Subject: Belt drive unit for our linear axes

We build belt-driven axes for packaging and handling machines and sell them through dealers. We need a ready-mounted drive: a servo motor with holding brake and encoder, a timing pulley, and a mounting that lets the belt be tensioned. We expect 4,000 a year. Dealers also sell the bare motor as a spare, so pulley and mounting must come off with hand tools.

Ratings: 450 W at 1,500 rpm (2.84 N m), 8.92 N m peak, 3,000 rpm at most. Our amplifier gives 3 × 400 V, 1.9 A continuous and 5.5 A peak, and reads 17-bit position over one serial pair at 5 V. With the power off, the shaft must hold 4.5 N m. The brake supply is 24 V.

The belt is AT10, 25 mm wide. At rated speed we want at least 3.5 m/s and 100 N of pull. The belt loads the shaft with up to 490 N. The axis reverses all day, so the pulley may not work loose or gain play.

Interfaces:
- Motor flange 130 mm square, pilot 110 h7 × 6, four 9 mm holes on 145 mm.
- Shaft end 19 h6 × 40, 5 mm keyway, M5 tap.
- Receptacles 18-10P (power), 10SL-3P (brake), 20-29P (encoder). The power plug is included.
- Our frame has two M8 clamp bolts 20 mm apart, in line with the belt, 5.5 mm below the shaft. Their midpoint must travel from 85 to 115 mm beside it.

Room: 70 mm in front of the motor's flange face, 200 mm behind it, 180 mm above the shaft. Mass: 10 kg at most.

Machines are hosed down: IP67, shaft passage excepted. Ambient is up to 40 °C, without a fan, to IEC 60034-1.

Works cost should stay under 420 euros. We have turning, milling, grinding, gear cutting, sheet metal, welding, winding and electronics assembly in house. Suppliers nearby cast, forge, sinter, extrude, stamp, mould plastics and rubber, and coat.

**Design reasoning**

## What the belt asks of the shaft

At 1,500 rpm, 3.5 m/s needs at least 140 mm of belt per turn. At 2.84 N m, 100 N allows at most 178 mm. AT10 therefore leaves 14 to 17 teeth. I take 16: 160 mm a turn, 4.0 m/s, and 2.84 / 0.02546 m = 112 N. With 15 teeth the root would be about 41.2 mm, which leaves no wall round the 41 mm clamping recess.

The worst load is 490 N at the pulley's middle, 42 mm in front of the flange face, together with 8.92 N m.

## Layouts weighed

| Choice | Taken | Rejected, and why |
|---|---|---|
| Belt take-up | Slotted plate | Slots in the motor flange: hole centres lie 13.7 mm from its edge, so 30 mm of travel cannot fit |
| Pulley on shaft | Taper rings | Key: its clearance becomes play at each reversal |
| Frame | Extruded aluminium | Steel: about 280 cm³ would add 1.4 kg, making 9.6 kg, and it carries heat only a quarter as well |
| Brackets | Die castings | Milled from solid: a 1.5 kg block for the front one, mostly chips, against the cost aim |
| Encoder disc | On its own bearings | On the motor shaft: 146 mm × (23 − 11)×10⁻⁶ × 60 K = 0.11 mm between steel shaft and aluminium housing, out of a 0.3 mm reading gap |
| Power plug | Elbow | Straight: 90 + 43 + 48 = 181 mm above the shaft before the cable bends |

From the front come bearing, stator, brake, rear bearing and encoder. With the brake ahead of the rear bearing, that bearing stands between brake dust and encoder. The body ends 179 mm behind the flange face.

## Torque from 1.9 A

The rotor carries eight poles in two rows of arc magnets. The rows are turned 7.5° apart, half a cogging period. The stator has 12 teeth with 400 turns each, four coils a phase in parallel. Tape and stator bore are 0.65 mm apart.

I estimate 1.77 N m/A with warm magnets, so 1.9 A gives 3.4 N m. At 5.5 A a stack of 70 laminations would give 9.05 N m cold but 8.5 N m with magnets at 90 °C, 5% short of the peak. More turns would help, but they would narrow the 2.4 mm lane that the winding needle needs.

The stack therefore has 76 laminations, with magnets to match: 8.5 × 76 / 70 = 9.2 N m hot, which is only 3% over the target and must be measured on a hot motor. The six more cost 3 mm of length and about 0.2 kg. With cold magnets the constant is 1.87 N m/A at low current, so back-EMF at 3,000 rpm is 1.87 × 314 / √3 = 339 V, below the 400 V supply. The winding's own drop under load comes on top and is still to be calculated.

Copper loss is 3 × 1.9² × 3.3 Ω × 1.36 = 49 W hot. Laminations and resin carry this heat to the ribbed frame. The resin also holds the stack: at 80 K of warming, 116 mm × 11×10⁻⁶ × 80 = 0.10 mm, which is the whole shrink fit.

## Shaft, bearings and pulley

The bearings are 108.5 mm apart and the pulley hangs 56.5 mm in front of the first. The front 6206 carries 490 × 165 / 108.5 = 745 N, the rear 6203 carries 255 N. For the 6206, (19,500 / 745)³ million turns is about 200,000 h at 1,500 rpm. Shoulders and circlips fix it both ways. The rear bearing floats under a wave washer.

Where the 19 mm end meets its shoulder, bending is 490 × 24 / 673 mm³ = 17 N/mm² before the notch effect, about as much as at the brake hub's keyway. Tripled for sharp notches, and joined with the peak torque's torsion, also tripled, this makes about 63 N/mm². C45 endures about 250 in reversed bending.

Six M4 screws draw two pairs of taper rings tight. They are rated at 42 N m against 8.92. Their 16.7° taper lets go when the screws are loosened, and the keyway stays free for other users.

## The slotted plate

The plate is 10 mm S235, so the four M8 flange bolts get over 9 mm of full thread. The belt bends the arm with 490 N × 37 mm. Across the 82 mm left beside the slot that is 13 N/mm².

The slot is 66 × 10 mm. With 16 mm washers on the motor side, bolt centres can stand from 73 to 126.5 mm beside the shaft. The pair's midpoint therefore travels from 83 to 116.5 mm.

With the shaft horizontal, torque, weight and belt offset turn the plate with about 21 N m. That is 1.05 kN on each bolt. At 15 kN preload and friction 0.15, each holds 2.25 kN.

## Holding with the power off

Six springs of 54.7 N press a phenolic disc between two steel faces: 328 N × 2 × 0.28 × 28.5 mm = 5.2 N m. A 24 V, 10 W coil pulls the armature back 0.2 mm. Three turned spacers set that gap, so the brake is a closed unit that needs no adjustment in the motor.

## Position to 17 bits

A glass disc with 2,048 lines, each split into 64, gives 131,072 counts. The sensor chip and the circuit that splits the lines and sends the count aren't in the model yet; they must be chosen to suit the amplifier. Its short shaft runs in a 6800 and a 688, bonded under a wave washer. A cross coupling with sprung tongues takes up offset and heat growth without backlash.

## Pieces and how they are made

| Pieces | Material | Process and what it asks |
|---|---|---|
| Brackets, seal plate, cover, pedestal, encoder housing | A380 | Die-cast with draft; seats machined |
| Frame | 6063-T6 | Extruded, so one section with its ribs; sawn, turned, milled |
| 76 laminations | M400-50A | Stamped, welded in four notches |
| Shaft | C45 | Turned, seal track hardened, ground between centres |
| Rotor core | S355 | Turned from tube |
| Brake body; armature, plate | S235 | Turned; laser-cut and ground |
| Brake disc; hub | Phenolic; C45 | Pressed, faces turned; hobbed |
| Brake springs; spacers | Spring steel; 11SMnPb30 | Coiled; turned |
| Tooth insulators, magnet cage | PBT-GF30, the insulators V0 | Moulded, no slides |
| Dust ring; coupling | PC V0; PPSU | Moulded; milled from rod |
| Encoder shaft, disc hub | Stainless 303 | Turned |
| Three boards | FR4 | Etched, assembled |
| Gaskets; grommet | NBR; silicone | Die-cut; moulded |
| Tensioning plate | S235 | Laser-cut, bore milled, tapped |
| Pulley; its flanges | 6061-T6; 5052-H32 | Toothed bar, turned; stamped, staked on |
| Pressure flange | 42CrMo4 | Turned, drilled |

At 4,000 a year the casting, extrusion and lamination dies pay. The plate stays a laser part, as its outline needs no tool.

## Bought parts, leads and sealing

Magnets, wire, the wound brake coil, bearings, shaft seal, taper rings, code disc, connectors and screws are bought.

The frame wall under the middle of the power receptacle is less than 8 mm thick, and the solder cups alone reach 8 mm below its flange. A hollow pedestal gives them room and takes the loops of slack. Three phase leads pass a silicone grommet. The earth lead has its own M4 screw on a bare milled seat, and the pedestal's bare rim stands on the same seat.

O-rings close both frame joints, the seal plate and the power receptacle. A lip seal runs on the shaft, and flat gaskets close the pedestal, the cover and the other two receptacles. Resin covers the connection board by 2 mm against brake dust.

## Building and servicing

1. Wind the stator, shrink it into the warm frame and pot it.
2. Press the rotor into the front bracket's bearing and lower the frame over it.
3. Turn the closed brake onto its hub by hand, then press on the rear bearing.
4. Lift the brake with 24 V, slide on the rear bracket, and tighten four M5 bolts and three brake screws.
5. Fit seal plate, encoder, cover, pedestal and receptacles.
6. Add plate, pulley and plug.

For a spare motor, six M4 and four M8 screws release pulley and plate.

## Check against the brief

| Target | Verdict |
|---|---|
| 2.84 N m, 450 W, 3,000 rpm | Estimate 3.4 N m, and 339 V before the winding's drop; to be tested |
| 8.92 N m peak at 5.5 A | Estimate 9.2 N m hot, only 3% over; to be measured on a hot motor, and the stack lengthened if it falls short |
| Hold 4.5 N m, release at 24 V | 5.2 N m calculated, 4.5 if friction falls to 0.24; to be tested |
| 17 bits, one pair, 5 V | 131,072 counts planned, chips to be chosen; accuracy to be tested |
| 3.5 m/s, 100 N, AT10 × 25 | Met: 4.0 m/s, 112 N, 28.2 mm between flanges |
| 490 N on the shaft | Met: 63 of about 250 N/mm², 200,000 h in the 6206 |
| No play at the pulley | Met by clamping, 42 N m |
| Midpoint travel 85 to 115 mm | Met: 83 to 116.5 mm |
| 70 / 200 / 180 mm | Met: 62 / 179 / 162.5 mm |
| 10 kg | Met: 8.2 kg |
| Flange, shaft end, receptacles | Met but for the holes: 130 square, 110 × 6; 19 × 40, keyway 5, M5; all three shells as named. The cast holes on 145 widen from 9 mm to 10.1 mm at the flange face; they must be cored smaller and drilled to 9 mm |
| Hand tools | Met |
| IP67 | To be tested |
| 40 °C, no fan, IEC 60034-1 | Wire, slot liners and resin are class F; the PBT tooth insulators and the FR4 connection board need grades proven for it. The rating plate isn't drawn yet; temperature rise to be tested |
| 420 euros | Not costed; castings, extrusion and laser-cut plate serve it, but parts and hours must be added up before release |

Weak spots: there is no temperature sensor, so the amplifier must work out overload from the current; whether it can is still to be asked of the buyer, and if it can't, the winding needs a sensor. The coupling's plastic leaves may lose force in the warm motor: their creep must be calculated before release, and the leaves changed to spring steel if they slacken.

design.py (build123d, millimetres) builds the pieces and their assembly, and ends with product, the parts list, where each made piece names the folder of its shop programs. Its other words: bodies: what moves as one, the first standing still; joins: how the copies of a body hold; joints: a tree, each at 0 in the pose drawn; after: joints that move first; stops: copies that meet at the end of a range; springs: their two ends; cables: drawn only; order: each copy with the way it comes from, and how far; show: about six seconds of the product at work; stands: false if it is held, hung or bolted down; mounted: what a wall, door or bench holds; part_of: the larger machine; yearly: how many are made in a year; spec: the ratings, loads, sizes and flows of such a product; drives: what moves each axis; tools: tool points with their payload. Part 1 of 3:

FILE: design.py
"""AC servo motor, 450 W at 1500 rpm, with holding brake and encoder, on a tensioning plate, with an AT10 pulley."""
import math

from build123d import *


# Pieces on the motor's axis have z along it toward the rear and y up. A name that ends in _AT is a station:
# a distance behind the flange face. Turned outlines are lists of (diameter, z) or (diameter, z, corner radius).
STOCK = 0.6  # left on die castings for machining
LEAD_IN, BLEND = 0.5, 1.5
SLIP, SEAL_PLATE_PLAY = 0.04, 0.1  # play of the pilots and spigots, and of the seal plate in its recess
PITCH = {2: 0.4, 2.5: 0.45, 3: 0.5, 4: 0.7, 5: 0.8, 8: 1.25}
CLEAR = {2: 2.4, 2.5: 2.9, 3: 3.4, 4: 4.5, 5: 5.5, 8: 9}
DRILL_POINT = 140
GASKET_T, GASKET_GAP = 1, 0.8
CORD, GROOVE_DEPTH, GROOVE_W, GROOVE_FROM = 1.5, 1.15, 2.1, 1.4  # O-rings of the spigots


def polar(radius, angle):
    return radius * math.cos(math.radians(angle)), radius * math.sin(math.radians(angle))


def spaced(count, first=0):
    return [first + 360 / count * k for k in range(count)]


def bolt_circle(diameter, count, first=0):
    return [polar(diameter / 2, angle) for angle in spaced(count, first)]


def square_of(pitch, x=0, y=0):
    return [(x + a * pitch / 2, y + b * pitch / 2) for a, b in ((1, 1), (-1, 1), (-1, -1), (1, -1))]


def turned_about_z(point, angle):
    c, s = polar(1, angle)
    return point[0] * c - point[1] * s, point[0] * s + point[1] * c


# Flange: 130 square, pilot 110 h7, four holes of 9 on 145
FLANGE, FLANGE_T, FLANGE_CORNERS, FLANGE_RIM = 130, 12, 165, 8
PILOT_D, PILOT_H = 110, 6
MOUNT_HOLES = bolt_circle(145, 4, 45)
AXIS_HEIGHT = FLANGE / 2

# Tensioning plate; its z runs forward from the flange face
PLATE_T, ARM_L, ARM_H, PLATE_INNER_R, PLATE_CORNER_R, PLATE_CHAMFER = 10, 70, 92, 3, 1, 1.2
PLATE_BORE = PILOT_D + 0.1
SLOT_L, SLOT_W, SLOT_X, SLOT_Y = 66, 10, -97.5, -5.5
PLATE_OUTLINE = [(FLANGE / 2, -FLANGE / 2, PLATE_CORNER_R), (FLANGE / 2, FLANGE / 2, PLATE_CORNER_R),
                 (-FLANGE / 2 - ARM_L, FLANGE / 2, PLATE_CORNER_R), (-FLANGE / 2 - ARM_L, FLANGE / 2 - ARM_H, PLATE_CORNER_R),
                 (-FLANGE / 2, FLANGE / 2 - ARM_H, PLATE_INNER_R), (-FLANGE / 2, -FLANGE / 2, PLATE_CORNER_R)]
MOUNT_SINK = 9

# Frame
FRAME_AT, FRAME_L = 19, 76
TOP_PAD, SIDE_PAD, FRAME_ROUND, FIN_R = 80, 76, 124, 0.6
FIN_GROOVES, FIN_DEPTH = ((1.8, 4.8), (6.7, 10.7)), 3.5  # from the edge of each pad
RIB_COUNT, RIB_PITCH, RIB_FIRST, RIB_DEPTH, RIB_W = 6, 2, 2, 0.5, 1.2  # fine ribs on the ledges
CORNER_RIBS = 5  # the same ribs on the round between two pads
TIE_HOLES = [turned_about_z((56.5, 32.5), angle) for angle in spaced(4)]
STATOR_D, FRAME_BORE, FRAME_RAW_BORE = 116, 114, 112.6
FRONT_SPIGOT_D, FRONT_SPIGOT_L, REAR_SPIGOT_D, REAR_SPIGOT_L = 121, 5, 116, 6
LEAD_SLOT_W, LEAD_SLOT_L, LEAD_SLOT_R = 19, 6.4, 3
GROMMET_H, GROMMET_LIP_T, GROMMET_TIGHT, GROMMET_LIP, LEAD_D, BEND = 7.5, 1.3, 0.2, 3, 1.8, 5.5
BARE_W, BARE_R, BARE_DEPTH = 41.6, 4.3, 0.3  # milled seat of pedestal and earth tag, kept free of paint
BARE_TOP = FLANGE / 2 - BARE_DEPTH
EARTH_X, EARTH_AT, EARTH_TURN, EARTH_THREAD, TOP_THREAD = -12.3, 71, 45, 6.7, 5.2

# Stator: 12 teeth, 400 turns of 0.28 wire on each, four coils a phase in parallel; a lane of 2.4 stays free for the winding needle
STACK_AT, LAMINATIONS, LAMINATION_T, SHRINK_FIT = 28, 76, 0.5, 0.1
STACK_L = LAMINATIONS * LAMINATION_T
TOOTH_ANGLES = spaced(12, 15)
STATOR_BORE, TOOTH_W, SHOE_BACK, YOKE_IN, SLOT_MOUTH = 71, 9, 37.5, 51, 3
WELD_NOTCH_D, WELD_NOTCHES = 3, bolt_circle(STATOR_D, 4, 45)
LINER_T = 0.19  # a film lines each slot from end to end, under the seam of the half bobbins
BOBBIN_LEG, BOBBIN_RISE, BOBBIN_CAP, BOBBIN_WALL, BOBBIN_CHEEK, BOBBIN_PLAY, BOBBIN_DRAFT = 18.8, 9, 1.6, 0.85, 1.3, 0.25, 0.5
CHEEK_IN_W, CHEEK_OUT_W = 17.7, 25.8
COIL_BUILD_IN, COIL_BUILD_OUT, COIL_LEAD_D, COIL_LEAD_OUT = 2.9, 6.2, 0.7, 1
STAR_R, PHASE_R = 40, 48.5
BOARD_T = 1.6
RING_BOARD_AT, RING_BOARD_OD, RING_BOARD_ID, COIL_HOLE, PHASE_HOLE = STACK_AT + STACK_L + BOBBIN_RISE, 111, 74, 0.9, 1.1
PHASE_LEAD_ANGLES = (82.5, 90, 97.5)
PADS, LEADS_AT = [polar(PHASE_R, angle) for angle in PHASE_LEAD_ANGLES], RING_BOARD_AT + BOARD_T + BEND
RESIN_ID, RESIN_COVER, BOARD_COVER, GATE_SCAR = 73, 0.5, 2, 0.15

# Rotor: eight poles in two rows, half a cogging period apart
CORE_D, CORE_BORE, CORE_FIT, CORE_LIP_D, CORE_LIP = 62, 34, 0.05, 64, 1
CORE_L, BALANCE_D, BALANCE_DEPTH = STACK_L + CORE_LIP, 54, 2  # a recess at each end takes the balancing putty
POLES, MAGNET_T, MAGNET_ARC, ROW_SKEW, BOND_LINE, WRAP_T = 8, 3.45, 38, 7.5, 0.05, 0.35
CAGE_T, CAGE_D, CAGE_PLAY, CAGE_DRAFT = 1.2, 66.4, 0.1, 0.6  # a ring between the rows, with a finger between each two magnets
MAGNET_L = (STACK_L - CAGE_T) / 2
KEYWAY_ANGLE = -42

# Bearings: bore, outside, width, and the inner ring's shoulder
FRONT_BEARING, FRONT_BEARING_AT = (30, 62, 16, 41.2), 6.5  # 6206
REAR_BEARING, REAR_BEARING_AT = (17, 40, 12, 24.4), 117  # 6203
INPUT_BEARING, INPUT_BEARING_AT = (10, 19, 5, 12.9), 142  # 6800, at the encoder's coupling
ENCODER_BEARING, ENCODER_BEARING_AT = (8, 16, 5, 10.6), 151.5  # 688, under the code disc
BEARING_FIT, BOND_PLAY = 0.01, 0.025
# Wave washers: outside, inside, thickness and fitted height
REAR_WAVE = (39.6, 33.2, 0.5, 1.9)
ENCODER_WAVE = (18.6, 15.3, 0.25, 1)  # pushes the 6800's outer ring away from the 688's with 25 N; it is bonded so, without play
# Circlips to DIN 471 and DIN 472: groove, thickness, lug, back, plier hole, gap
SHAFT_CLIP, HUB_CLIP, BORE_CLIP = (28.6, 1.5, 5, 3.5, 2, 4.2), (19, 1.2, 4, 2.6, 2, 3.6), (65, 2, 7.3, 5.5, 2.5, 8.1)
CLIP_PLAY = 0.1
WASHER = (5.3, 10, 1)  # ISO 7089 M5

# Seal plate and shaft seal
SEAL_PLATE_AT, SEAL_PLATE_D, SEAL_PLATE_T, SEAL_PLATE_LAND = -4, 102, 7, 4
SEAL_HUB_D, SEAL_HUB_H, SEAL_LIP_D = 52, 1.5, 41
SEAL_OD, SEAL_W, SEAL_SEAT = 45, 7, 7.5
POCKETS, POCKET_IN, POCKET_OUT, POCKET_RIB, POCKET_DEPTH, POCKET_R, POCKET_DRAFT, SCREW_BOSS_R = 12, 52.5, 94.5, 3.2, 4, 2.8, 12, 8.6
SEAL_SCREWS, SEAL_SINK_D, SEAL_SINK = bolt_circle(88.5, 3, 30), 9.8, 5

# Front bracket
FRONT_DRAFT, FRONT_NOTCH_D = 1.2, 127
FRONT_WEB_AT = SEAL_PLATE_AT + SEAL_PLATE_T
FRONT_LIP_D, FRONT_HUB_D, FRONT_HUB_END, FRONT_ROOM_D = 55, 71, 27, 116.5
FRONT_RIBS, FRONT_RIB_W, FRONT_BOSS_D, FRONT_BOSS_END = spaced(6, 30), 3.4, 11, 17.5
FRONT_SEAT_AT = FRAME_AT - FRONT_SPIGOT_L - LEAD_IN
SEAL_THREAD, TIE_THREAD = 9.5, 10
FACE_RING_D = 65.5  # middle of the O-ring behind the seal plate, inside its screws
# Slots and holes that take mass out of the flange; a hole is (place, diameter, depth)
CORED_SLOT_R, CORED_SLOT_L, CORED_SLOT_W, CORED_DEPTH = 63, 22, 4.4, 9
CORED_HOLES = [(turned_about_z(place, angle), d, depth) for angle in spaced(4)
               for place, d, depth in (((56.5, -32.5), 8, 12), ((59, 42), 5, 7), ((59, -42), 5, 7), ((60, 23), 5, 12), ((60, -23), 5, 12))]

# Rear bracket: a plate and the drum of the brake
REAR_AT, REAR_T, REAR_CORNER_R = FRAME_AT + FRAME_L, 4.5, 2.5
DRUM_D, DRUM_IN, DRUM_L, DRUM_END, DRUM_DRAFT, ROOM_DRAFT = 102, 95, 38, 3.5, 1.5, 1.8
HUMP_W, HUMP_TOP, HUMP_IN_W, HUMP_IN_TOP, HUMP_FLAT, HUMP_FLAT_FROM = 41, 58.5, 33, 52.5, 57, 9  # carries the brake receptacle
HUMP_RIB_W, HUMP_RIB_Y, HUMP_RIB_FROM, HUMP_THREAD = 6.5, 48.5, 11, 5  # two ribs under the roof keep the receptacle's screw holes blind
REAR_HUB_D, REAR_LIP_D, REAR_RING_D, REAR_RING_H, REAR_SPIGOT_IN = 47, 34, 45, 2, 109.5
PILLAR_D, PILLAR_RIB, REAR_BOSS_D, REAR_BOSS_H = 9, 3, 7.5, 6.5
PILLAR_CORE, PILLAR_SINK_D, PILLAR_SINK, REAR_THREAD = 9, 7.5, 4.2, 6  # the brake is screwed on from behind

# Brake, a closed unit: six springs of 55 N, two faces at 28.5 mm radius, friction 0.28: 5.2 N m
BRAKE_BACK_AT, BRAKE_D, BRAKE_L, BRAKE_BORE, BRAKE_SPIGOT_L = 115, 90, 18, 31, 1.5
BRAKE_GROOVE_IN, BRAKE_GROOVE_OUT, BRAKE_GROOVE_DEPTH, BRAKE_COIL_PLAY, BRAKE_COIL_L = 46, 67, 14, 0.2, 13
AIR_GAP, ARMATURE_T, DISC_T, BRAKE_PLATE_T, BRAKE_PLATE_BORE = 0.2, 4, 5, 4, 42
BRAKE_AT = BRAKE_BACK_AT - BRAKE_L
ARMATURE_AT = BRAKE_AT - AIR_GAP - ARMATURE_T
DISC_AT = ARMATURE_AT - DISC_T
BRAKE_PLATE_AT = DISC_AT - BRAKE_PLATE_T
BRAKE_CIRCLE, BRAKE_ANGLES = 78, spaced(3, 30)
BRAKE_SCREWS, SPRING_SEATS = [polar(BRAKE_CIRCLE / 2, a) for a in BRAKE_ANGLES], bolt_circle(BRAKE_CIRCLE, 6)
SPACER_D, SPACER_BORE, SPACER_L, ARMATURE_NOTCH = 7, 4.2, BRAKE_AT - DISC_AT, 7.6
SPRING_D, SPRING_WIRE, SPRING_COILS, SPRING_FREE, SPRING_POCKET_D, SPRING_POCKET = 6, 1, 7, 18.2, 6.4, 13.3
BRAKE_LEAD_R, BRAKE_LEAD_HOLE, SLEEVE_BORE, BRAKE_THREAD = 28.5, CLEAR[4], 3.5, 8
DISC_D, DISC_RIM_IN, DISC_WEB, DISC_STOCK = 69, 43, 2.8, 0.3
MESH_LEAD_IN, DISC_LEAD_IN = 1, 0.6  # on the tips of the hub's and the disc's teeth
HUB_AT, HUB_L, HUB_BORE, HUB_MODULE, HUB_TEETH, HUB_PRESSURE, TOOTH_PLAY = 78, 14, 20, 1.5, 24, 20, 0.12
KEY_W, KEY_L, KEY_DEPTH, KEY_HUB_DEPTH = 6, 14, 3.5, 2.8  # DIN 6885 A

# Shaft: end 19 h6 x 40, keyway 5 x 3, tapped M5
TIP_AT, END_D, END_L = -58, 19, 40
KEYWAY_W, KEYWAY_DEPTH, KEYWAY_L, END_THREAD, END_SINK = 5, 3, 27, 12, 6
SEAL_TRACK_D, COLLAR_D, NECK_D, TAIL_D, TAIL_AT, TAIL_END_AT = 29.96, 38, 28, 12, 129, 134
TAIL_CENTRE = 7  # wider and deeper than the coupling's slot, so that the shaft is ground between centres

TONGUE_W, TONGUE_H, TONGUE_LEAD_IN, COUPLING_T, COUPLING_PLAY = 4, 5, 0.3, 2.3, 0.35
TONGUE_SLIT, LEAF_T, BEAD_L, BEAD_PRESS = 1, 0.8, 0.8, 0.15

# Pulley: AT10, 16 teeth, for a 25 mm belt
PULLEY_L, PULLEY_TEETH, PULLEY_OD, PULLEY_ROOT, TOOTH_TIP, TOOTH_FOOT, TOOTH_FIRST = 32, 16, 49.1, 44.4, 2.5, 3.6, 11
PULLEY_HUB_D, PULLEY_RIM_D, PULLEY_RIM_T, PULLEY_STAKE_D, PULLEY_STAKE_H = 43.4, 55, 1.5, 44.6, 0.4
PULLEY_RECESS_D, PULLEY_RECESS, PULLEY_BORE = 41, 6.5, 19.03
RING_OD, RING_L, RING_SET_L, RING_TAPER, RING_SLIT, RING_LAND = 24, 5.3, 6.3, 16.7, 1, 0.45  # taper locking rings 19 x 24
RING_SEAT, BUSH_THREAD, WEDGED = 21, 11, 0.07
BUSH_D, BUSH_T, BUSH_PLAY, BUSH_CHAMFER = 40, 5.5, 0.1, 1
BUSH_L = RING_SEAT - 2 * RING_SET_L
BUSH_SCREWS = bolt_circle(31.5, 6, 30)  # M4 at 2 N m: 15 kN on the rings, which then carry 50 N m

# Encoder, 17 bits
ENCODER_AT = REAR_AT + DRUM_L
ENCODER_D, LEG_H, ENCODER_T, POST_H, ENCODER_HUB_D, ENCODER_LIP_D = 60, 21, 4, 10.5, 25, 13
ENCODER_CIRCLE, LEG_D, POST_D, POST_THREAD = 52, 8.4, 6.2, 5.5
LEGS, POSTS = bolt_circle(ENCODER_CIRCLE, 3, 80), bolt_circle(ENCODER_CIRCLE, 3, 100)
SENSOR_SCREWS, SENSOR_PAD_D, SENSOR_PAD_H = [polar(25.3, 270 + side * 35) for side in (-1, 1)], 4.4, 0.8  # their heads stand outside the disc
SENSOR_DOWELS, DOWEL_D, DOWEL_L, DOWEL_HOLE = [(-8, -14), (8, -14)], 2, 6, 2.05
SENSOR_IN, SENSOR_R, SENSOR_SECTOR, SENSOR_T, SENSOR_CORNER, SENSOR_CHIP_H = 11, 28.6, 83, 1, 1.5, 0.9
SENSOR_AT = ENCODER_AT + LEG_H + ENCODER_T + SENSOR_PAD_H
# The hub slides on its shaft, and is bonded with a gauge between sensor and disc. The disc, chrome toward the sensor, has room round the hub's nose:
# it is centred on its track under a microscope, to 0.005, before its glue cures
TRACK_R, READ_GAP, CODE_DISC_D, CODE_DISC_T, CODE_DISC_BORE = 19, 0.3, 44, 1, 10.5
CODE_DISC_AT = SENSOR_AT + SENSOR_T + SENSOR_CHIP_H + READ_GAP
CODE_HUB_D, CODE_HUB_FLANGE, CODE_HUB_NOSE, CODE_HUB_TOP, CODE_HUB_SET = 18, 2, 10, 1.5, 0.5
ENCODER_SHAFT_AT = TAIL_END_AT + COUPLING_T + 2 * COUPLING_PLAY
MAIN_BOARD_AT, MAIN_BOARD_D = ENCODER_AT + LEG_H + ENCODER_T + POST_H, 59.8
LINK_X, LINK_Y, LINK_ROWS, LINK_PITCH, LINK_PIN, LINK_HOLE, SOCKET_H, SOCKET_GRIP = 7.4, -23.9, 6, 1.27, 0.4, 0.65, 4.4, 3
LINK_PINS = [(LINK_X + (a - (LINK_ROWS - 1) / 2) * LINK_PITCH, LINK_Y + b * LINK_PITCH / 2) for a in range(LINK_ROWS) for b in (-1, 1)]
# JST GH, five poles: the socket's back stands at GH_X, GH_Y on the main board, and its mouth looks up
GH_X, GH_Y, GH_PITCH, GH_W, GH_L, GH_H, GH_WALL, GH_PLAY = 5, 23.1, 1.25, 9.5, 4.05, 4.25, 0.55, 0.05
GH_PLUG_W, GH_PLUG_L, GH_PLUG_H, GH_LATCH_W, GH_LATCH_T, GH_BARB, GH_WINDOW, GH_CATCH = 7.5, 5.7, 2, 3, 0.4, 0.4, 1.3, 3.2
DUST_OD, DUST_SEAT, DUST_ID, DUST_SKIRT, DUST_DRAFT, DUST_H = 63.6, 60.4, 58.7, 2, 1, POST_H - 0.15
LAMP_ARM_W, LAMP_ARM_T, LAMP_D, LAMP_L, LAMP_RIM_D, LAMP_RIM_T, LAMP_PITCH, LAMP_HOLE, LAMP_GAP = 6.5, 2.7, 3, 5.2, 3.8, 1, 2.54, 0.9, 0.5
LAMP_AT = MAIN_BOARD_AT - LAMP_GAP
COVER_AT, BODY_L = ENCODER_AT + GASKET_GAP, 179
COVER_L = BODY_L - COVER_AT
COVER_D, COVER_IN, COVER_END, COVER_FLANGE_D, COVER_FLANGE_T, COVER_EDGE_R = 76, 70.6, 2.8, 98, 3.5, 2.5
COVER_HUMP_W, COVER_HUMP_TOP, COVER_HUMP_IN_W, COVER_HUMP_R = 40.5, 58, 35.5, 4
COVER_BOSS_W, COVER_FLAT, COVER_WINDOW, COVER_STOP_D = 38.6, 65.7, 32, 6.2  # the receptacle ends 88 above the axis
COVER_SCREWS = bolt_circle(87, 4, 45)

# Pedestal; its z is up
PEDESTAL_AT, PEDESTAL_W, PEDESTAL_H, PEDESTAL_R, PEDESTAL_EDGE_R = 69, 39, 21.5, 3, 0.8
FOOT_W, FOOT_H, FOOT_SLOPE = 41, 5, 2.5
PEDESTAL_IN, PEDESTAL_DECK, PEDESTAL_BOSS_D, PEDESTAL_HOLE, PEDESTAL_DRAFT = 34, 3.2, 7.5, 26, 2.2
FOOT_RIM = 1.4  # milled bare, it lands on the frame's bare seat: it earths the pedestal and limits the gasket's squeeze
DECK_PAD, DECK_RING_D = 0.3, 30.5  # the receptacle lies on a bare pad, metal on metal, round an O-ring

# Sealed box receptacles to the sizes of MIL-C-5015: flange, hole pitch, thread, thread pitch, barrel length, rear shell, hole in the housing
POWER = (35, 27, 28.6, 1.41, 18.5, 25.4, PEDESTAL_HOLE)  # 18-10P
BRAKE = (25.4, 18.3, 15.9, 1.06, 14, 15.9, 16.5)  # 10SL-3P
SIGNAL = (38, 29.4, 31.8, 1.41, 18.5, 28.6, 29.2)  # 20-29P
RECEPTACLE_T, SHELL_L, CUP_L, CUP_D, BARREL_WALL, INSERT_H, PIN_D, PIN_H = 3, 5, 3, 2.2, 2.2, 4, 1.6, 8
POWER_PINS, BRAKE_PINS = bolt_circle(11, 4), bolt_circle(6, 3)
SIGNAL_PINS = bolt_circle(20, 11, 90) + bolt_circle(10, 5, 90) + [(0, 0)]
SIGNAL_CONTACTS = dict(zip("GFEDCBALKJH", SIGNAL_PINS))  # the letters of the outer ring run clockwise on the mating face
BRAKE_SOCKET_AT, SIGNAL_SOCKET_AT = 119, 157

# Elbow plug; its z is up from the receptacle's flange, and its outlet points along x
PLUG_TURN, OUTLET_H, ELBOW_D, CABLE_D, CABLE_END = 38, 57, 24, 10, 80
PLUG_BODY = [(POWER[2], 6.5), (31, 6.5), (32, 7.5), (32, 10.5), (31, 11), (32, 11.5), (32, 20.5), (31, 21), (31, 22), (32.8, 22), (32.8, 25), (31.5, 25.8),
             (28, 25.8), (28, 28.8), (32.5, 28.8), (32.5, 42), (30.5, 43), (ELBOW_D, 43), (ELBOW_D, 51), (0, 51), (0, POWER[4]), (POWER[2], POWER[4])]
PLUG_KNURLS = [(33.4, 13.5, 18, 90), (34.2, 28.8, 37.5, 72)]  # diameter, from, to, teeth
GLAND_END, GLAND_SEAT = 48, 30
GLAND = [(0, 0), (ELBOW_D, 0), (ELBOW_D, 12), (28.5, 14), (28.5, 24), (26.5, 24), (26.5, 37), (24.5, 38), (24.5, 41), (22.5, 42), (22.5, 46.5),
         (21, GLAND_END), (CABLE_D, GLAND_END), (CABLE_D, GLAND_SEAT), (0, GLAND_SEAT)]
GLAND_NUT_D, GLAND_NUT_FLATS, GLAND_NUT_FROM, GLAND_NUT_L = 31, 28, 24, 9
LUG_L, LUG_W, LUG_H, LUG_X, LUG_Z = 5, 22, 9, -8, 49
TIE_ALONG, TIE_W, TIE_T, TIE_HEAD = 55, 2.5, 0.8, 4
MARKER_D, MARKER_L, MARKER_CAP_D, MARKER_CAP_L, MARKER_TIE_ALONG, MARKER_TURN, MARKER_EYE = 5, 28, 8, 7, 15, 40, 3


# Sketches and cutters that several pieces share
def outline(points, plane=Plane.XY):
    """A face from corners (x, y) or (x, y, radius)."""
    with BuildSketch(plane) as sketch:
        with BuildLine():
            Polyline(*[p[:2] for p in points], close=True)
        make_face()
        for x, y, radius in (p for p in points if len(p) > 2):
            fillet(sketch.vertices().sort_by_distance((x, y, 0))[0], radius)
    return sketch.sketch


def half_section(points):
    return outline([(p[0] / 2, *p[1:]) for p in points], Plane.XZ)


def tube_section(bore, outside, length, chamfer_out=0, chamfer_in=0):
    outer = [(outside - 2 * chamfer_out, 0), (outside, chamfer_out), (outside, length - chamfer_out), (outside - 2 * chamfer_out, length)]
    inner = [(bore + 2 * chamfer_in, length), (bore, length - chamfer_in), (bore, chamfer_in), (bore + 2 * chamfer_in, 0)]
    return list(dict.fromkeys(outer + inner))


def point_of(d):
    return d / 2 / math.tan(math.radians(DRILL_POINT / 2))


def drilled_for(d, thread):
    """Depth of the tap drill's full diameter under a thread of this length."""
    return round(thread + 1.6 * PITCH[d], 2)


def tapped_hole(d, thread):
    """A blind tapped hole from z = 0 downward."""
    core, depth = d - PITCH[d], drilled_for(d, thread)
    with BuildPart() as hole:
        revolve(half_section([(0, 0), (d, 0), (d, -thread), (core, -thread), (core, -depth), (0, -depth - point_of(core))]), Axis.Z)
    return hole.part


def edges_at(builder, z):
    return builder.edges().filter_by(lambda edge: all(abs((edge @ t).Z - z) < 0.001 for t in (0, 0.5, 1)))


def facing_rear(z, points):
    return [Location((x, y, z)) for x, y in points]


def facing_front(z, points):
    return [Location((x, y, z), (180, 0, 0)) for x, y in points]


def top_plane(height, z):
    """A plane on top of the housing: its z is up and its y points forward."""
    return Plane((0, height, z), x_dir=(1, 0, 0), z_dir=(0, 1, 0))


def cross_outline(z, round_d, corner):
    with BuildSketch(Plane.XY.offset(z)) as sketch:
        RectangleRounded(TOP_PAD, FLANGE, corner)
        RectangleRounded(FLANGE, SIDE_PAD, corner)
        Circle(round_d / 2)
    return sketch.sketch


def keyhole(z, diameter, width, top, corner, root):
    """A round with a flat-topped hump for a receptacle."""
    with BuildSketch(Plane.XY.offset(z)) as sketch:
        Circle(diameter / 2)
        Rectangle(width, top, align=(Align.CENTER, Align.MIN))
        upper = sketch.vertices().filter_by(lambda v: v.Y > 1).group_by(Axis.Y)
        fillet(upper[-1], corner)
        fillet(sketch.vertices().filter_by(lambda v: 1 < v.Y < top - corner - 0.01), root)
    return sketch.sketch


def gear_outline(z, play=0):
    """The brake hub's involute teeth, grown all round by play."""
    pitch_r = HUB_MODULE * HUB_TEETH / 2
    base = pitch_r * math.cos(math.radians(HUB_PRESSURE))
    root, tip = pitch_r - 1.25 * HUB_MODULE + play * 3, pitch_r + HUB_MODULE + play * 3
    involute = lambda r: math.degrees(math.tan(a := math.acos(min(base / r, 1))) - a)
    half = lambda r: 90 / HUB_TEETH + involute(pitch_r) - involute(r) + math.degrees(play / r)
    with BuildSketch(Plane.XY.offset(z)) as sketch:
        with BuildLine():
            for angle in spaced(HUB_TEETH):
                for side in (-1, 1):
                    Line(polar(root, angle + side * half(root)), polar(base, angle + side * half(base)))
                    ThreePointArc(*[polar(r, angle + side * half(r)) for r in (base, pitch_r, tip)])
                ThreePointArc(polar(tip, angle - half(tip)), polar(tip, angle), polar(tip, angle + half(tip)))
                ThreePointArc(*[polar(root, angle + a) for a in (half(root), 180 / HUB_TEETH, 360 / HUB_TEETH - half(root))])
        make_face()
    return sketch.sketch


# Tensioning plate, pulley and bush
def make_tensioning_plate():
    with BuildPart() as plate:
        extrude(outline(PLATE_OUTLINE), PLATE_T, dir=(0, 0, 1))
        with BuildSketch():
            with Locations((SLOT_X, SLOT_Y)):
                SlotOverall(SLOT_L, SLOT_W)
        extrude(amount=PLATE_T, mode=Mode.SUBTRACT)
        revolve(half_section([(0, 0), (PLATE_BORE, 0), (PLATE_BORE, PLATE_T - PLATE_CHAMFER), (PLATE_BORE + 2 * PLATE_CHAMFER, PLATE_T), (0, PLATE_T)]), Axis.Z, mode=Mode.SUBTRACT)
        with Locations(*facing_rear(PLATE_T, MOUNT_HOLES)):
            CounterSinkHole(8 / 2, MOUNT_SINK / 2, counter_sink_angle=90)
    return plate.part


PULLEY_SHOULDER = PULLEY_STAKE_H + PULLEY_RIM_T
PULLEY_INSIDE = [(PULLEY_RECESS_D, 0), (PULLEY_RECESS_D, PULLEY_RECESS), (RING_OD + 2 * LEAD_IN, PULLEY_RECESS), (RING_OD, PULLEY_RECESS + LEAD_IN),
                 (RING_OD, RING_SEAT), (PULLEY_BORE, RING_SEAT), (PULLEY_BORE, PULLEY_L - LEAD_IN), (PULLEY_BORE + 2 * LEAD_IN, PULLEY_L)]


def pulley_body(front, rear):
    """The pulley with these outlines at the ends of its hub."""
    teeth = []
    for angle in spaced(PULLEY_TEETH, TOOTH_FIRST):
        foot, tip = math.degrees(TOOTH_FOOT / PULLEY_ROOT), math.degrees(TOOTH_TIP / PULLEY_OD)
        teeth.append([polar(PULLEY_ROOT / 2 - LEAD_IN, angle), polar(PULLEY_ROOT / 2, angle - foot), polar(PULLEY_OD / 2, angle - tip),
                      polar(PULLEY_OD / 2, angle + tip), polar(PULLEY_ROOT / 2, angle + foot)])
    with BuildPart() as pulley:
        revolve(half_section([*PULLEY_INSIDE, *rear, (PULLEY_HUB_D, PULLEY_L - PULLEY_SHOULDER), (PULLEY_ROOT, PULLEY_L - PULLEY_SHOULDER),
                              (PULLEY_ROOT, PULLEY_SHOULDER), (PULLEY_HUB_D, PULLEY_SHOULDER), *front]), Axis.Z)
        with BuildSketch(Plane.XY.offset(PULLEY_SHOULDER)):
            for tooth in teeth:
                Polygon(*tooth, align=None)
        extrude(amount=PULLEY_L - 2 * PULLEY_SHOULDER)
        with Locations(*facing_front(PULLEY_RECESS, BUSH_SCREWS)):
            add(tapped_hole(4, BUSH_THREAD), mode=Mode.SUBTRACT)
    return pulley.part


def make_pulley():
    staked = [(PULLEY_HUB_D, PULLEY_STAKE_H), (PULLEY_STAKE_D, PULLEY_STAKE_H), (PULLEY_STAKE_D, 0)]  # the hub's ends are spread over the flanges
    return pulley_body(staked, [(d, PULLEY_L - z) for d, z in reversed(staked)])


PULLEY_RIM_BORE = PULLEY_HUB_D + 0.2


def make_pulley_flange():
    with BuildPart() as flange:
        with BuildSketch():
            Circle(PULLEY_RIM_D / 2)
            Circle(PULLEY_RIM_BORE / 2, mode=Mode.SUBTRACT)
        extrude(amount=PULLEY_RIM_T)
    return flange.part


BUSH_BORE, BUSH_NOSE = END_D + BUSH_PLAY, RING_OD - BUSH_PLAY
BUSH_OUTSIDE = [(BUSH_NOSE - 0.4, BUSH_L), (BUSH_NOSE, BUSH_L - 0.2), (BUSH_NOSE, BUSH_T), (BUSH_D, BUSH_T), (BUSH_D, LEAD_IN), (BUSH_D - 2 * LEAD_IN, 0)]
BUSH_INSIDE = [(BUSH_BORE + 2 * BUSH_CHAMFER, 0), (BUSH_BORE, BUSH_CHAMFER), (BUSH_BORE, BUSH_L)]


def make_pressure_flange():
    with BuildPart() as flange:
        revolve(half_section(BUSH_OUTSIDE + BUSH_INSIDE), Axis.Z)
        with Locations(*facing_rear(BUSH_T, BUSH_SCREWS)):
            Hole(CLEAR[4] / 2)
    return flange.part


def taper_ring(inner):
    """One half of a pair of slit taper rings, drawn tight between shaft and pulley."""
    cone = lambda z: RING_OD - 2 * RING_LAND - 2 * (RING_L - z) * math.tan(math.radians(RING_TAPER))
    first, last, seat = (RING_SET_L - RING_L, RING_SET_L, END_D - WEDGED) if inner else (0, RING_L, RING_OD + WEDGED)
    with BuildPart() as ring:
        revolve(half_section([(seat, first), (cone(first), first), (cone(RING_L), RING_L), *([(cone(RING_L), last)] if inner else []), (seat, last)]), Axis.Z)
        Box(RING_SLIT, RING_OD, 2 * RING_SET_L, align=(Align.CENTER, Align.MIN if inner else Align.MAX, Align.CENTER), mode=Mode.SUBTRACT)
    return ring.part


def make_inner_taper_ring():
    return taper_ring(True)


def make_outer_taper_ring():
    return taper_ring(False)


# Housing
def seal_pockets(z):
    """The twelve pockets at this depth."""
    draft = z * math.tan(math.radians(POCKET_DRAFT))
    with BuildSketch(Plane.XY.offset(z)) as pockets:
        Circle(POCKET_OUT / 2 - draft)
        Circle(POCKET_IN / 2 + draft, mode=Mode.SUBTRACT)
        with PolarLocations(0, POCKETS // 2, angular_range=180):
            Rectangle(SEAL_PLATE_D, POCKET_RIB + 2 * draft, mode=Mode.SUBTRACT)
        with Locations(*SEAL_SCREWS):
            Circle(SCREW_BOSS_R + draft, mode=Mode.SUBTRACT)
        fillet(pockets.vertices(), POCKET_R - draft)
    return pockets.sketch


def seal_plate_casting():
    rear, hub = SEAL_PLATE_T + STOCK, SEAL_PLATE_T + SEAL_HUB_H
    with BuildPart() as casting:
        revolve(half_section([(SEAL_OD - STOCK, -STOCK), (SEAL_PLATE_D + STOCK, -STOCK), (SEAL_PLATE_D + 2 * STOCK, rear), (SEAL_HUB_D + 2 * STOCK, rear),
                              (SEAL_HUB_D + STOCK, hub + STOCK), (SEAL_LIP_D - 2 * STOCK, hub + STOCK), (SEAL_LIP_D - STOCK, SEAL_SEAT - STOCK),
                              (SEAL_OD - 2.5 * STOCK, SEAL_SEAT - STOCK)]), Axis.Z)
        floors = seal_pockets(POCKET_DEPTH).faces()
        for mouth in seal_pockets(-STOCK).faces():
            loft([mouth, floors.sort_by_distance(mouth.center())[0]], ruled=True, mode=Mode.SUBTRACT)
        fillet(edges_at(casting, POCKET_DEPTH), 1.2)
        with Locations(*facing_rear(-STOCK, SEAL_SCREWS)):
            Cone(SEAL_SINK_D / 2, SEAL_SINK_D / 2 - 0.4, SEAL_SINK + STOCK, align=(Align.CENTER, Align.CENTER, Align.MIN), mode=Mode.SUBTRACT)
        with Locations(*facing_rear(SEAL_SINK, SEAL_SCREWS)):
            Cone(CLEAR[5] / 2 + 0.25, CLEAR[5] / 2, rear - SEAL_SINK, align=(Align.CENTER, Align.CENTER, Align.MIN), mode=Mode.SUBTRACT)
    return casting.part


SEAL_PLATE_RELIEF = SEAL_PLATE_D - 0.4
SEAL_PLATE_REAR = [(SEAL_HUB_D, SEAL_PLATE_T + SEAL_HUB_H), (SEAL_HUB_D, SEAL_PLATE_T), (SEAL_PLATE_RELIEF - LEAD_IN, SEAL_PLATE_T),
                   (SEAL_PLATE_RELIEF, SEAL_PLATE_T - LEAD_IN / 2), (SEAL_PLATE_RELIEF, SEAL_PLATE_LAND)]
SEAL_PLATE_FRONT = [(SEAL_PLATE_D - SEAL_PLATE_PLAY - LEAD_IN, 0), (SEAL_PLATE_D - SEAL_PLATE_PLAY, LEAD_IN / 2), (SEAL_PLATE_D - SEAL_PLATE_PLAY, SEAL_PLATE_LAND)]
SEAL_PLATE_BORE = [(SEAL_OD + 2 * LEAD_IN, 0), (SEAL_OD, LEAD_IN), (SEAL_OD, SEAL_SEAT), (SEAL_LIP_D, SEAL_SEAT), (SEAL_LIP_D, SEAL_PLATE_T + SEAL_HUB_H)]


def make_seal_plate():
    with BuildPart() as plate:
        add(seal_plate_casting())
        revolve(half_section(SEAL_PLATE_REAR + SEAL_PLATE_FRONT[::-1] + SEAL_PLATE_BORE), Axis.Z, mode=Mode.INTERSECT)
    return plate.part


def front_bracket_casting():
    bore, web, end, seat = FRONT_BEARING[1], FRONT_BEARING_AT, FRAME_AT + STOCK, FRONT_SEAT_AT + STOCK
    rim_w = FLANGE - 2 * (FLANGE_RIM + STOCK) * math.tan(math.radians(FRONT_DRAFT))
    with BuildPart() as casting:
        with BuildSketch(Plane.XY.offset(-STOCK)):
            Rectangle(FLANGE, FLANGE)
            Circle(FLANGE_CORNERS / 2, mode=Mode.INTERSECT)
        extrude(amount=FLANGE_RIM + STOCK, taper=FRONT_DRAFT)
        with BuildSketch(Plane.XY.offset(FLANGE_RIM)):
            Rectangle(rim_w, rim_w)
            Circle((FLANGE_CORNERS - FLANGE + rim_w) / 2, mode=Mode.INTERSECT)
        extrude(amount=FLANGE_T - FLANGE_RIM, taper=30)
        extrude(cross_outline(-STOCK, FRONT_NOTCH_D, REAR_CORNER_R), end + STOCK, taper=FRONT_DRAFT)
        revolve(half_section([(0, -STOCK), (PILOT_D + 4 * STOCK, -STOCK), (PILOT_D + 2 * STOCK, -2 * STOCK), (PILOT_D + STOCK, -PILOT_H), (0, -PILOT_H)]), Axis.Z)
        revolve(half_section([(0, -PILOT_H), (SEAL_PLATE_D - STOCK, -PILOT_H), (SEAL_PLATE_D - 2.5 * STOCK, FRONT_WEB_AT - STOCK, 0.8), (0, FRONT_WEB_AT - STOCK)]), Axis.Z, mode=Mode.SUBTRACT)
        # the room for the coil ends, with the bearing hub, ribs and screw bosses in it
        room = [(FRONT_ROOM_D + 0.6, seat), (FRONT_SPIGOT_D - 2 * STOCK, seat), (FRONT_SPIGOT_D - STOCK, end), (0, end)]
        revolve(half_section([(0, web), (FRONT_ROOM_D, web, 1.5), *room]), Axis.Z, mode=Mode.SUBTRACT)
        revolve(half_section([(0, web), (FRONT_HUB_D + 4, web), (FRONT_HUB_D + 1, web + 1.5), (FRONT_HUB_D - 0.6, FRONT_HUB_END), (0, FRONT_HUB_END)]), Axis.Z)
        with BuildSketch(Plane.XY.offset(web)):
            with PolarLocations((FRONT_HUB_D + FRONT_ROOM_D) / 4, len(FRONT_RIBS), FRONT_RIBS[0]):
                Rectangle((FRONT_ROOM_D - FRONT_HUB_D) / 2 + 3, FRONT_RIB_W)
        extrude(amount=FRONT_SEAT_AT - LEAD_IN - web, taper=5)
        with Locations(*facing_rear(web, SEAL_SCREWS)):
            Cone(FRONT_BOSS_D / 2, FRONT_BOSS_D / 2 - 0.6, FRONT_BOSS_END - web, align=(Align.CENTER, Align.CENTER, Align.MIN))
        revolve(half_section([(0, -PILOT_H), (FRONT_LIP_D - 3 * STOCK, -PILOT_H), (FRONT_LIP_D - 3 * STOCK, FRONT_WEB_AT - STOCK), (FRONT_LIP_D - STOCK, web + STOCK),
                              (bore - 3.6 * STOCK, web + STOCK, 0.8), (bore - STOCK, FRONT_HUB_END), (0, FRONT_HUB_END)]), Axis.Z, mode=Mode.SUBTRACT)
        with Locations(*facing_rear(-STOCK, MOUNT_HOLES)):
            Cone(CLEAR[8] / 2 + 0.6, CLEAR[8] / 2, FLANGE_T + STOCK, align=(Align.CENTER, Align.CENTER, Align.MIN), mode=Mode.SUBTRACT)
        for place, d, depth in CORED_HOLES:
            with Locations((*place, -STOCK)):
                Cone(d / 2, d / 2 - 0.6, depth + STOCK, align=(Align.CENTER, Align.CENTER, Align.MIN), mode=Mode.SUBTRACT)
        with BuildSketch(Plane.XY.offset(-STOCK)):
            with PolarLocations(CORED_SLOT_R, 4, 45):
                SlotOverall(CORED_SLOT_L, CORED_SLOT_W, rotation=90)
        extrude(amount=CORED_DEPTH + STOCK, taper=4, mode=Mode.SUBTRACT)
        with Locations(*facing_front(end, TIE_HOLES), *facing_rear(FRONT_WEB_AT - STOCK, SEAL_SCREWS)):
            Cone(1.95, 1.4, TIE_THREAD + STOCK, align=(Align.CENTER, Align.CENTER, Align.MIN), mode=Mode.SUBTRACT)
    return casting.part


BORE_CLIP_AT = FRONT_BEARING_AT + FRONT_BEARING[2]
FRONT_PILOT = [(PILOT_D - SLIP / 2 - 2 * LEAD_IN, -PILOT_H), (PILOT_D - SLIP / 2, LEAD_IN - PILOT_H), (PILOT_D - SLIP / 2, 0), (FLANGE_CORNERS + 2, 0)]
FRONT_RECESS = [(SEAL_PLATE_D + 2 * LEAD_IN, -PILOT_H), (SEAL_PLATE_D, LEAD_IN - PILOT_H), (SEAL_PLATE_D, FRONT_WEB_AT), (FRONT_LIP_D - 4, FRONT_WEB_AT)]
FRONT_JOINT = [(FRONT_SPIGOT_D + 2 * LEAD_IN, FRAME_AT), (FRONT_SPIGOT_D, FRAME_AT - LEAD_IN), (FRONT_SPIGOT_D, FRONT_SEAT_AT), (FRONT_ROOM_D, FRONT_SEAT_AT)]
FRONT_BORE = [(FRONT_BEARING[1] + 2 * LEAD_IN, FRONT_HUB_END), (FRONT_BEARING[1], FRONT_HUB_END - LEAD_IN), (FRONT_BEARING[1], FRONT_BEARING_AT),
              (FRONT_LIP_D, FRONT_BEARING_AT), (FRONT_LIP_D, FRONT_WEB_AT - STOCK)]
BORE_CLIP_SLOT = BORE_CLIP[1] + 1.5 * CLIP_PLAY


def make_front_bracket():
    far = FLANGE_CORNERS + 2
    with BuildPart() as bracket:
        add(front_bracket_casting())
        revolve(half_section([*FRONT_PILOT, (far, -PILOT_H)]), Axis.Z, mode=Mode.SUBTRACT)
        revolve(half_section([*FRONT_RECESS, (FRONT_RECESS[-1][0], -PILOT_H)]), Axis.Z, mode=Mode.SUBTRACT)
        revolve(half_section([(far, FRAME_AT), *FRONT_JOINT, (FRONT_JOINT[-1][0], FRONT_HUB_END), (far, FRONT_HUB_END)]), Axis.Z, mode=Mode.SUBTRACT)
        revolve(half_section([*FRONT_BORE, (0, FRONT_BORE[-1][1]), (0, FRONT_HUB_END)]), Axis.Z, mode=Mode.SUBTRACT)
        with Locations((0, 0, BORE_CLIP_AT + BORE_CLIP_SLOT / 2)):
            Cylinder(BORE_CLIP[0] / 2, BORE_CLIP_SLOT, mode=Mode.SUBTRACT)
        with BuildSketch(Plane.XY.offset(FRONT_WEB_AT)):
            Circle((FACE_RING_D + GROOVE_W) / 2)
            Circle((FACE_RING_D - GROOVE_W) / 2, mode=Mode.SUBTRACT)
        extrude(amount=GROOVE_DEPTH, mode=Mode.SUBTRACT)
        with Locations(*facing_front(FRONT_WEB_AT, SEAL_SCREWS)):
            add(tapped_hole(5, SEAL_THREAD), mode=Mode.SUBTRACT)
        with Locations(*facing_rear(FRAME_AT, TIE_HOLES)):
            add(tapped_hole(5, TIE_THREAD), mode=Mode.SUBTRACT)
    return bracket.part


def frame_profile():
    """The extruded section, with its bore as it leaves the die."""
    with BuildSketch() as profile:
        Circle(FRAME_ROUND / 2)
        for angle, pad in zip(spaced(4), (SIDE_PAD, TOP_PAD) * 2):
            edge = [(FLANGE / 2 - FRAME_ROUND / 4, pad / 2)]
            for k in reversed(range(RIB_COUNT)):
                x = FLANGE / 2 - RIB_FIRST - k * RIB_PITCH
                edge += [(x - RIB_W / 2, pad / 2), (x, pad / 2 - RIB_DEPTH), (x + RIB_W / 2, pad / 2)]
            edge.append((FLANGE / 2, pad / 2, FIN_R))
            for near, far in FIN_GROOVES:
                edge += [(FLANGE / 2, pad / 2 - near, FIN_R), (FLANGE / 2 - FIN_DEPTH, pad / 2 - near, FIN_R),
                         (FLANGE / 2 - FIN_DEPTH, pad / 2 - far, FIN_R), (FLANGE / 2, pad / 2 - far, FIN_R)]
            corners = [(x, -y, *r) for x, y, *r in edge] + edge[::-1]
            add(outline([(*turned_about_z(c, angle), *c[2:]) for c in corners]))
        corner = (math.degrees(math.asin(SIDE_PAD / FRAME_ROUND)) + math.degrees(math.acos(TOP_PAD / FRAME_ROUND))) / 2
        step = math.degrees(2 * RIB_PITCH / FRAME_ROUND)
        for middle in (corner, 180 - corner, 180 + corner, -corner):
            with PolarLocations(FRAME_ROUND / 2, CORNER_RIBS, middle - step * (CORNER_RIBS - 1) / 2, step * CORNER_RIBS):
                Polygon((-RIB_DEPTH, 0), (RIB_DEPTH, -RIB_W), (RIB_DEPTH, RIB_W), align=None, mode=Mode.SUBTRACT)
        Circle(FRAME_RAW_BORE / 2, mode=Mode.SUBTRACT)
        with Locations(*TIE_HOLES):
            Circle(CLEAR[5] / 2, mode=Mode.SUBTRACT)
    return profile.sketch


STACK_SHOULDER = STACK_AT + STACK_L - FRAME_AT
FRAME_SPIGOT = [(FRONT_SPIGOT_D - SLIP - 2 * LEAD_IN, -FRONT_SPIGOT_L), (FRONT_SPIGOT_D - SLIP, LEAD_IN - FRONT_SPIGOT_L), (FRONT_SPIGOT_D - SLIP, 0), (FLANGE_CORNERS - 8, 0)]
FRAME_SEAT = [(STATOR_D + 2 * LEAD_IN, -FRONT_SPIGOT_L), (STATOR_D, LEAD_IN - FRONT_SPIGOT_L), (STATOR_D, STACK_SHOULDER), (FRAME_BORE, STACK_SHOULDER)]
FRAME_REAR_SEAT = [(REAR_SPIGOT_D + 2 * LEAD_IN, FRAME_L), (REAR_SPIGOT_D, FRAME_L - LEAD_IN), (REAR_SPIGOT_D, FRAME_L - REAR_SPIGOT_L - 1), (FRAME_BORE, FRAME_L - REAR_SPIGOT_L - 1)]
LEAD_SLOT, EARTH_HOLE = (0, PEDESTAL_AT - LEADS_AT), (EARTH_X, PEDESTAL_AT - EARTH_AT)  # from the middle of the bare seat


def ring_groove(spigot):
    return half_section([(spigot + 1, -GROOVE_FROM), (spigot - 2 * GROOVE_DEPTH, -GROOVE_FROM), (spigot - 2 * GROOVE_DEPTH, -GROOVE_FROM - GROOVE_W), (spigot + 1, -GROOVE_FROM - GROOVE_W)])


def make_frame():
    with BuildPart() as frame:
        extrude(frame_profile().moved(Location((0, 0, -FRONT_SPIGOT_L))), FRAME_L + FRONT_SPIGOT_L, dir=(0, 0, 1))
        revolve(half_section([*FRAME_SPIGOT, (FRAME_SPIGOT[-1][0], -FRONT_SPIGOT_L)]), Axis.Z, mode=Mode.SUBTRACT)
        revolve(ring_groove(FRONT_SPIGOT_D), Axis.Z, mode=Mode.SUBTRACT)
        revolve(half_section([(0, -FRONT_SPIGOT_L), *FRAME_SEAT, *FRAME_REAR_SEAT[::-1], (0, FRAME_L)]), Axis.Z, mode=Mode.SUBTRACT)
        seat = top_plane(BARE_TOP, PEDESTAL_AT - FRAME_AT)
        with BuildSketch(seat):
            RectangleRounded(BARE_W, BARE_W, BARE_R)
        extrude(amount=BARE_DEPTH, mode=Mode.SUBTRACT)
        with BuildSketch(seat):
            with Locations(LEAD_SLOT):
                RectangleRounded(LEAD_SLOT_W, LEAD_SLOT_L, LEAD_SLOT_R)
        extrude(amount=-FLANGE / 4, mode=Mode.SUBTRACT)
        with Locations(seat):
            with Locations(*square_of(POWER[1])):
                add(tapped_hole(3, TOP_THREAD), mode=Mode.SUBTRACT)
            with Locations(EARTH_HOLE):
                add(tapped_hole(4, EARTH_THREAD), mode=Mode.SUBTRACT)
    return frame.part


REAR_FLOOR, REAR_FACE = DRUM_L - DRUM_END, BRAKE_BACK_AT - REAR_AT
REAR_SEAT_END = REAR_BEARING_AT + REAR_BEARING[2] + REAR_WAVE[3] - REAR_AT

def rear_bracket_casting():
    bore, end, top = REAR_BEARING[1], DRUM_L + STOCK, REAR_FACE - STOCK
    standing = dict(align=(Align.CENTER, Align.CENTER, Align.MIN))
    with BuildPart() as casting:
        extrude(keyhole(0, DRUM_D, HUMP_W, HUMP_TOP, 2, 4), end, taper=DRUM_DRAFT)
        extrude(cross_outline(-STOCK, FRAME_ROUND, REAR_CORNER_R), REAR_T + STOCK, taper=3)
        plate_top = casting.faces().filter_by(Plane.XY).filter_by_position(Axis.Z, REAR_T - 0.01, REAR_T + 0.01)[0]
        fillet(plate_top.inner_wires()[0].edges(), BLEND)
        revolve(half_section([(REAR_SPIGOT_IN, -STOCK), (REAR_SPIGOT_D + 2 * STOCK, -STOCK), (REAR_SPIGOT_D + STOCK, -REAR_SPIGOT_L), (REAR_SPIGOT_IN + 0.8, -REAR_SPIGOT_L)]), Axis.Z)
        revolve(half_section([(0, end), (REAR_RING_D + 2 * STOCK, end), (REAR_RING_D + STOCK, DRUM_L + REAR_RING_H), (0, DRUM_L + REAR_RING_H)]), Axis.Z)
        extrude(keyhole(-STOCK, DRUM_IN, HUMP_IN_W, HUMP_IN_TOP, 3, 3), REAR_FLOOR + STOCK, taper=ROOM_DRAFT, mode=Mode.SUBTRACT)
        fillet(edges_at(casting, REAR_FLOOR), 1.2)
        revolve(half_section([(0, top), (REAR_HUB_D, top), (REAR_HUB_D + 1, REAR_FLOOR - 1), (REAR_HUB_D + 3, REAR_FLOOR), (0, REAR_FLOOR)]), Axis.Z)
        with BuildSketch(Plane.XY.offset(REAR_FLOOR + 1)):
            with PolarLocations((REAR_HUB_D + DRUM_IN) / 4 - 0.5, len(BRAKE_ANGLES), BRAKE_ANGLES[0]):
                Rectangle((DRUM_IN - REAR_HUB_D) / 2 + 3, PILLAR_RIB + 1)
        extrude(amount=REAR_FACE + 2 - REAR_FLOOR - 1, taper=3)
        with BuildSketch(Plane.XY.offset(REAR_FLOOR + 1)):
            with Locations((-BRAKE[1] / 2, HUMP_RIB_Y), (BRAKE[1] / 2, HUMP_RIB_Y)):
                RectangleRounded(HUMP_RIB_W, HUMP_RIB_W, 1.5, align=(Align.CENTER, Align.MIN))
        extrude(amount=HUMP_RIB_FROM - REAR_FLOOR - 1, taper=DRUM_DRAFT)
        with Locations(*facing_rear(top, BRAKE_SCREWS)):
            Cone(PILLAR_D / 2, PILLAR_D / 2 + 0.6, REAR_FLOOR - top, **standing)
        with Locations(*facing_rear(DRUM_L - REAR_BOSS_H - DRUM_END, LEGS + COVER_SCREWS)):
            Cone(REAR_BOSS_D / 2, REAR_BOSS_D / 2 + 0.5, REAR_BOSS_H + 1, **standing)
        revolve(half_section([(0, top), (bore - STOCK, top), (bore - 3 * STOCK, REAR_SEAT_END - STOCK), (REAR_LIP_D - STOCK, REAR_SEAT_END - STOCK),
                              (REAR_LIP_D - 2.2 * STOCK, DRUM_L + REAR_RING_H), (0, DRUM_L + REAR_RING_H)]), Axis.Z, mode=Mode.SUBTRACT)
        with Locations(*facing_rear(-STOCK, TIE_HOLES)):
            Cone(CLEAR[5] / 2 + 0.4, CLEAR[5] / 2, REAR_T + STOCK, mode=Mode.SUBTRACT, **standing)
        with Locations(*facing_rear(top, BRAKE_SCREWS)):
            Cone(1.6, 1.25, PILLAR_CORE, mode=Mode.SUBTRACT, **standing)
    return casting.part


REAR_SPIGOT = [(REAR_SPIGOT_D - SLIP - 2 * LEAD_IN, -REAR_SPIGOT_L), (REAR_SPIGOT_D - SLIP, LEAD_IN - REAR_SPIGOT_L), (REAR_SPIGOT_D - SLIP, 0), (FLANGE_CORNERS - 8, 0)]
REAR_BORE = [(BRAKE_CIRCLE + PILLAR_D + 1.5, REAR_FACE), (REAR_BEARING[1] + 2 * LEAD_IN, REAR_FACE), (REAR_BEARING[1], REAR_FACE + LEAD_IN),
             (REAR_BEARING[1], REAR_SEAT_END), (REAR_LIP_D, REAR_SEAT_END), (REAR_LIP_D, DRUM_L + REAR_RING_H)]
REAR_END = [(REAR_RING_D - SLIP - LEAD_IN, DRUM_L + REAR_RING_H), (REAR_RING_D - SLIP, DRUM_L + REAR_RING_H - LEAD_IN / 2), (REAR_RING_D - SLIP, DRUM_L), (FRAME_ROUND, DRUM_L)]


def receptacle_seat(size, roof, thread):
    """Cutter for the shell's hole through a roof, and four blind M3 holes."""
    with BuildPart() as cutter:
        Cylinder(size[6] / 2, roof + 2, align=(Align.CENTER, Align.CENTER, Align.MAX))
        with Locations(*square_of(size[1])):
            add(tapped_hole(3, thread))
    return cutter.part


def make_rear_bracket():
    with BuildPart() as bracket:
        add(rear_bracket_casting())
        revolve(half_section([*REAR_SPIGOT, (REAR_SPIGOT[-1][0], -REAR_SPIGOT_L)]), Axis.Z, mode=Mode.SUBTRACT)
        revolve(ring_groove(REAR_SPIGOT_D), Axis.Z, mode=Mode.SUBTRACT)
        revolve(half_section([(0, 0), (REAR_BORE[0][0], 0), *REAR_BORE, (0, REAR_BORE[-1][1])]), Axis.Z, mode=Mode.SUBTRACT)
        revolve(half_section([*REAR_END, (REAR_END[-1][0], REAR_END[0][1])]), Axis.Z, mode=Mode.SUBTRACT)
        with Locations((0, HUMP_FLAT, HUMP_FLAT_FROM)):
            Box(HUMP_W, REAR_T, DRUM_L, align=(Align.CENTER, Align.MIN, Align.MIN), mode=Mode.SUBTRACT)
        with Locations(top_plane(HUMP_FLAT, BRAKE_SOCKET_AT - REAR_AT)):
            add(receptacle_seat(BRAKE, HUMP_FLAT - HUMP_RIB_Y, HUMP_THREAD), mode=Mode.SUBTRACT)
        with Locations(*facing_rear(DRUM_L, BRAKE_SCREWS)):
            CounterBoreHole(CLEAR[4] / 2, PILLAR_SINK_D / 2, PILLAR_SINK, DRUM_L - REAR_FACE)
        with Locations(*facing_rear(DRUM_L, LEGS + COVER_SCREWS)):
            add(tapped_hole(3, REAR_THREAD), mode=Mode.SUBTRACT)
    return bracket.part


COVER_SEAT, COVER_BOSS_FROM = SIGNAL_SOCKET_AT - COVER_AT, COVER_HUMP_TOP - COVER_HUMP_R


def cover_window():
    """The cored way from the receptacle into the cover."""
    with BuildPart() as window:
        with Locations(top_plane(COVER_FLAT + STOCK, COVER_SEAT)):
            Cone(COVER_WINDOW / 2 - 0.7, COVER_WINDOW / 2, COVER_FLAT + STOCK - HUMP_IN_TOP + 3, align=(Align.CENTER, Align.CENTER, Align.MAX))
    return window.part


def encoder_cover_casting():
    with BuildPart() as casting:
        extrude(keyhole(0, COVER_D, COVER_HUMP_W, COVER_HUMP_TOP, COVER_HUMP_R, 4), COVER_L, taper=1.2)
        fillet(casting.faces().sort_by(Axis.Z)[-1].edges(), COVER_EDGE_R)
        with BuildSketch():
            Circle(COVER_FLANGE_D / 2)
        extrude(amount=COVER_FLANGE_T, taper=3)
        with BuildSketch(top_plane(COVER_BOSS_FROM, COVER_SEAT)):
            RectangleRounded(COVER_BOSS_W, COVER_BOSS_W, PEDESTAL_R + 0.5)
        extrude(amount=COVER_FLAT + STOCK - COVER_BOSS_FROM, taper=1.3)
        extrude(keyhole(0, COVER_IN, COVER_HUMP_IN_W, HUMP_IN_TOP, 3, 5), COVER_L - COVER_END, taper=1.5, mode=Mode.SUBTRACT)
        fillet(edges_at(casting, COVER_L - COVER_END), 1)
        add(cover_window(), mode=Mode.SUBTRACT)
        with Locations(*facing_rear(-GASKET_GAP, COVER_SCREWS)):  # these stops land on the bracket and limit the gasket's squeeze
            Cylinder(COVER_STOP_D / 2, GASKET_GAP, align=(Align.CENTER, Align.CENTER, Align.MIN))
            Cone(CLEAR[3] / 2 + 0.3, CLEAR[3] / 2, COVER_FLANGE_T + GASKET_GAP, align=(Align.CENTER, Align.CENTER, Align.MIN), mode=Mode.SUBTRACT)
    return casting.part


def make_encoder_cover():
    with BuildPart() as cover:
        add(encoder_cover_casting())
        split(bisect_by=top_plane(COVER_FLAT, 0), keep=Keep.BOTTOM)
        with Locations(top_plane(COVER_FLAT, COVER_SEAT)):
            with Locations(*square_of(SIGNAL[1])):
                add(tapped_hole(3, REAR_THREAD), mode=Mode.SUBTRACT)
    return cover.part


def pedestal_room(z):
    draft = z * math.tan(math.radians(PEDESTAL_DRAFT))
    wall, boss = PEDESTAL_IN / 2 - draft, (POWER[1] - PEDESTAL_BOSS_D) / 2 - draft
    corner = [(wall, boss, 2.2 - draft), (boss, boss, 3 + draft), (boss, wall, 2.2 - draft)]
    return outline([(*turned_about_z(c, angle), c[2]) for angle in spaced(4) for c in corner], Plane.XY.offset(z))
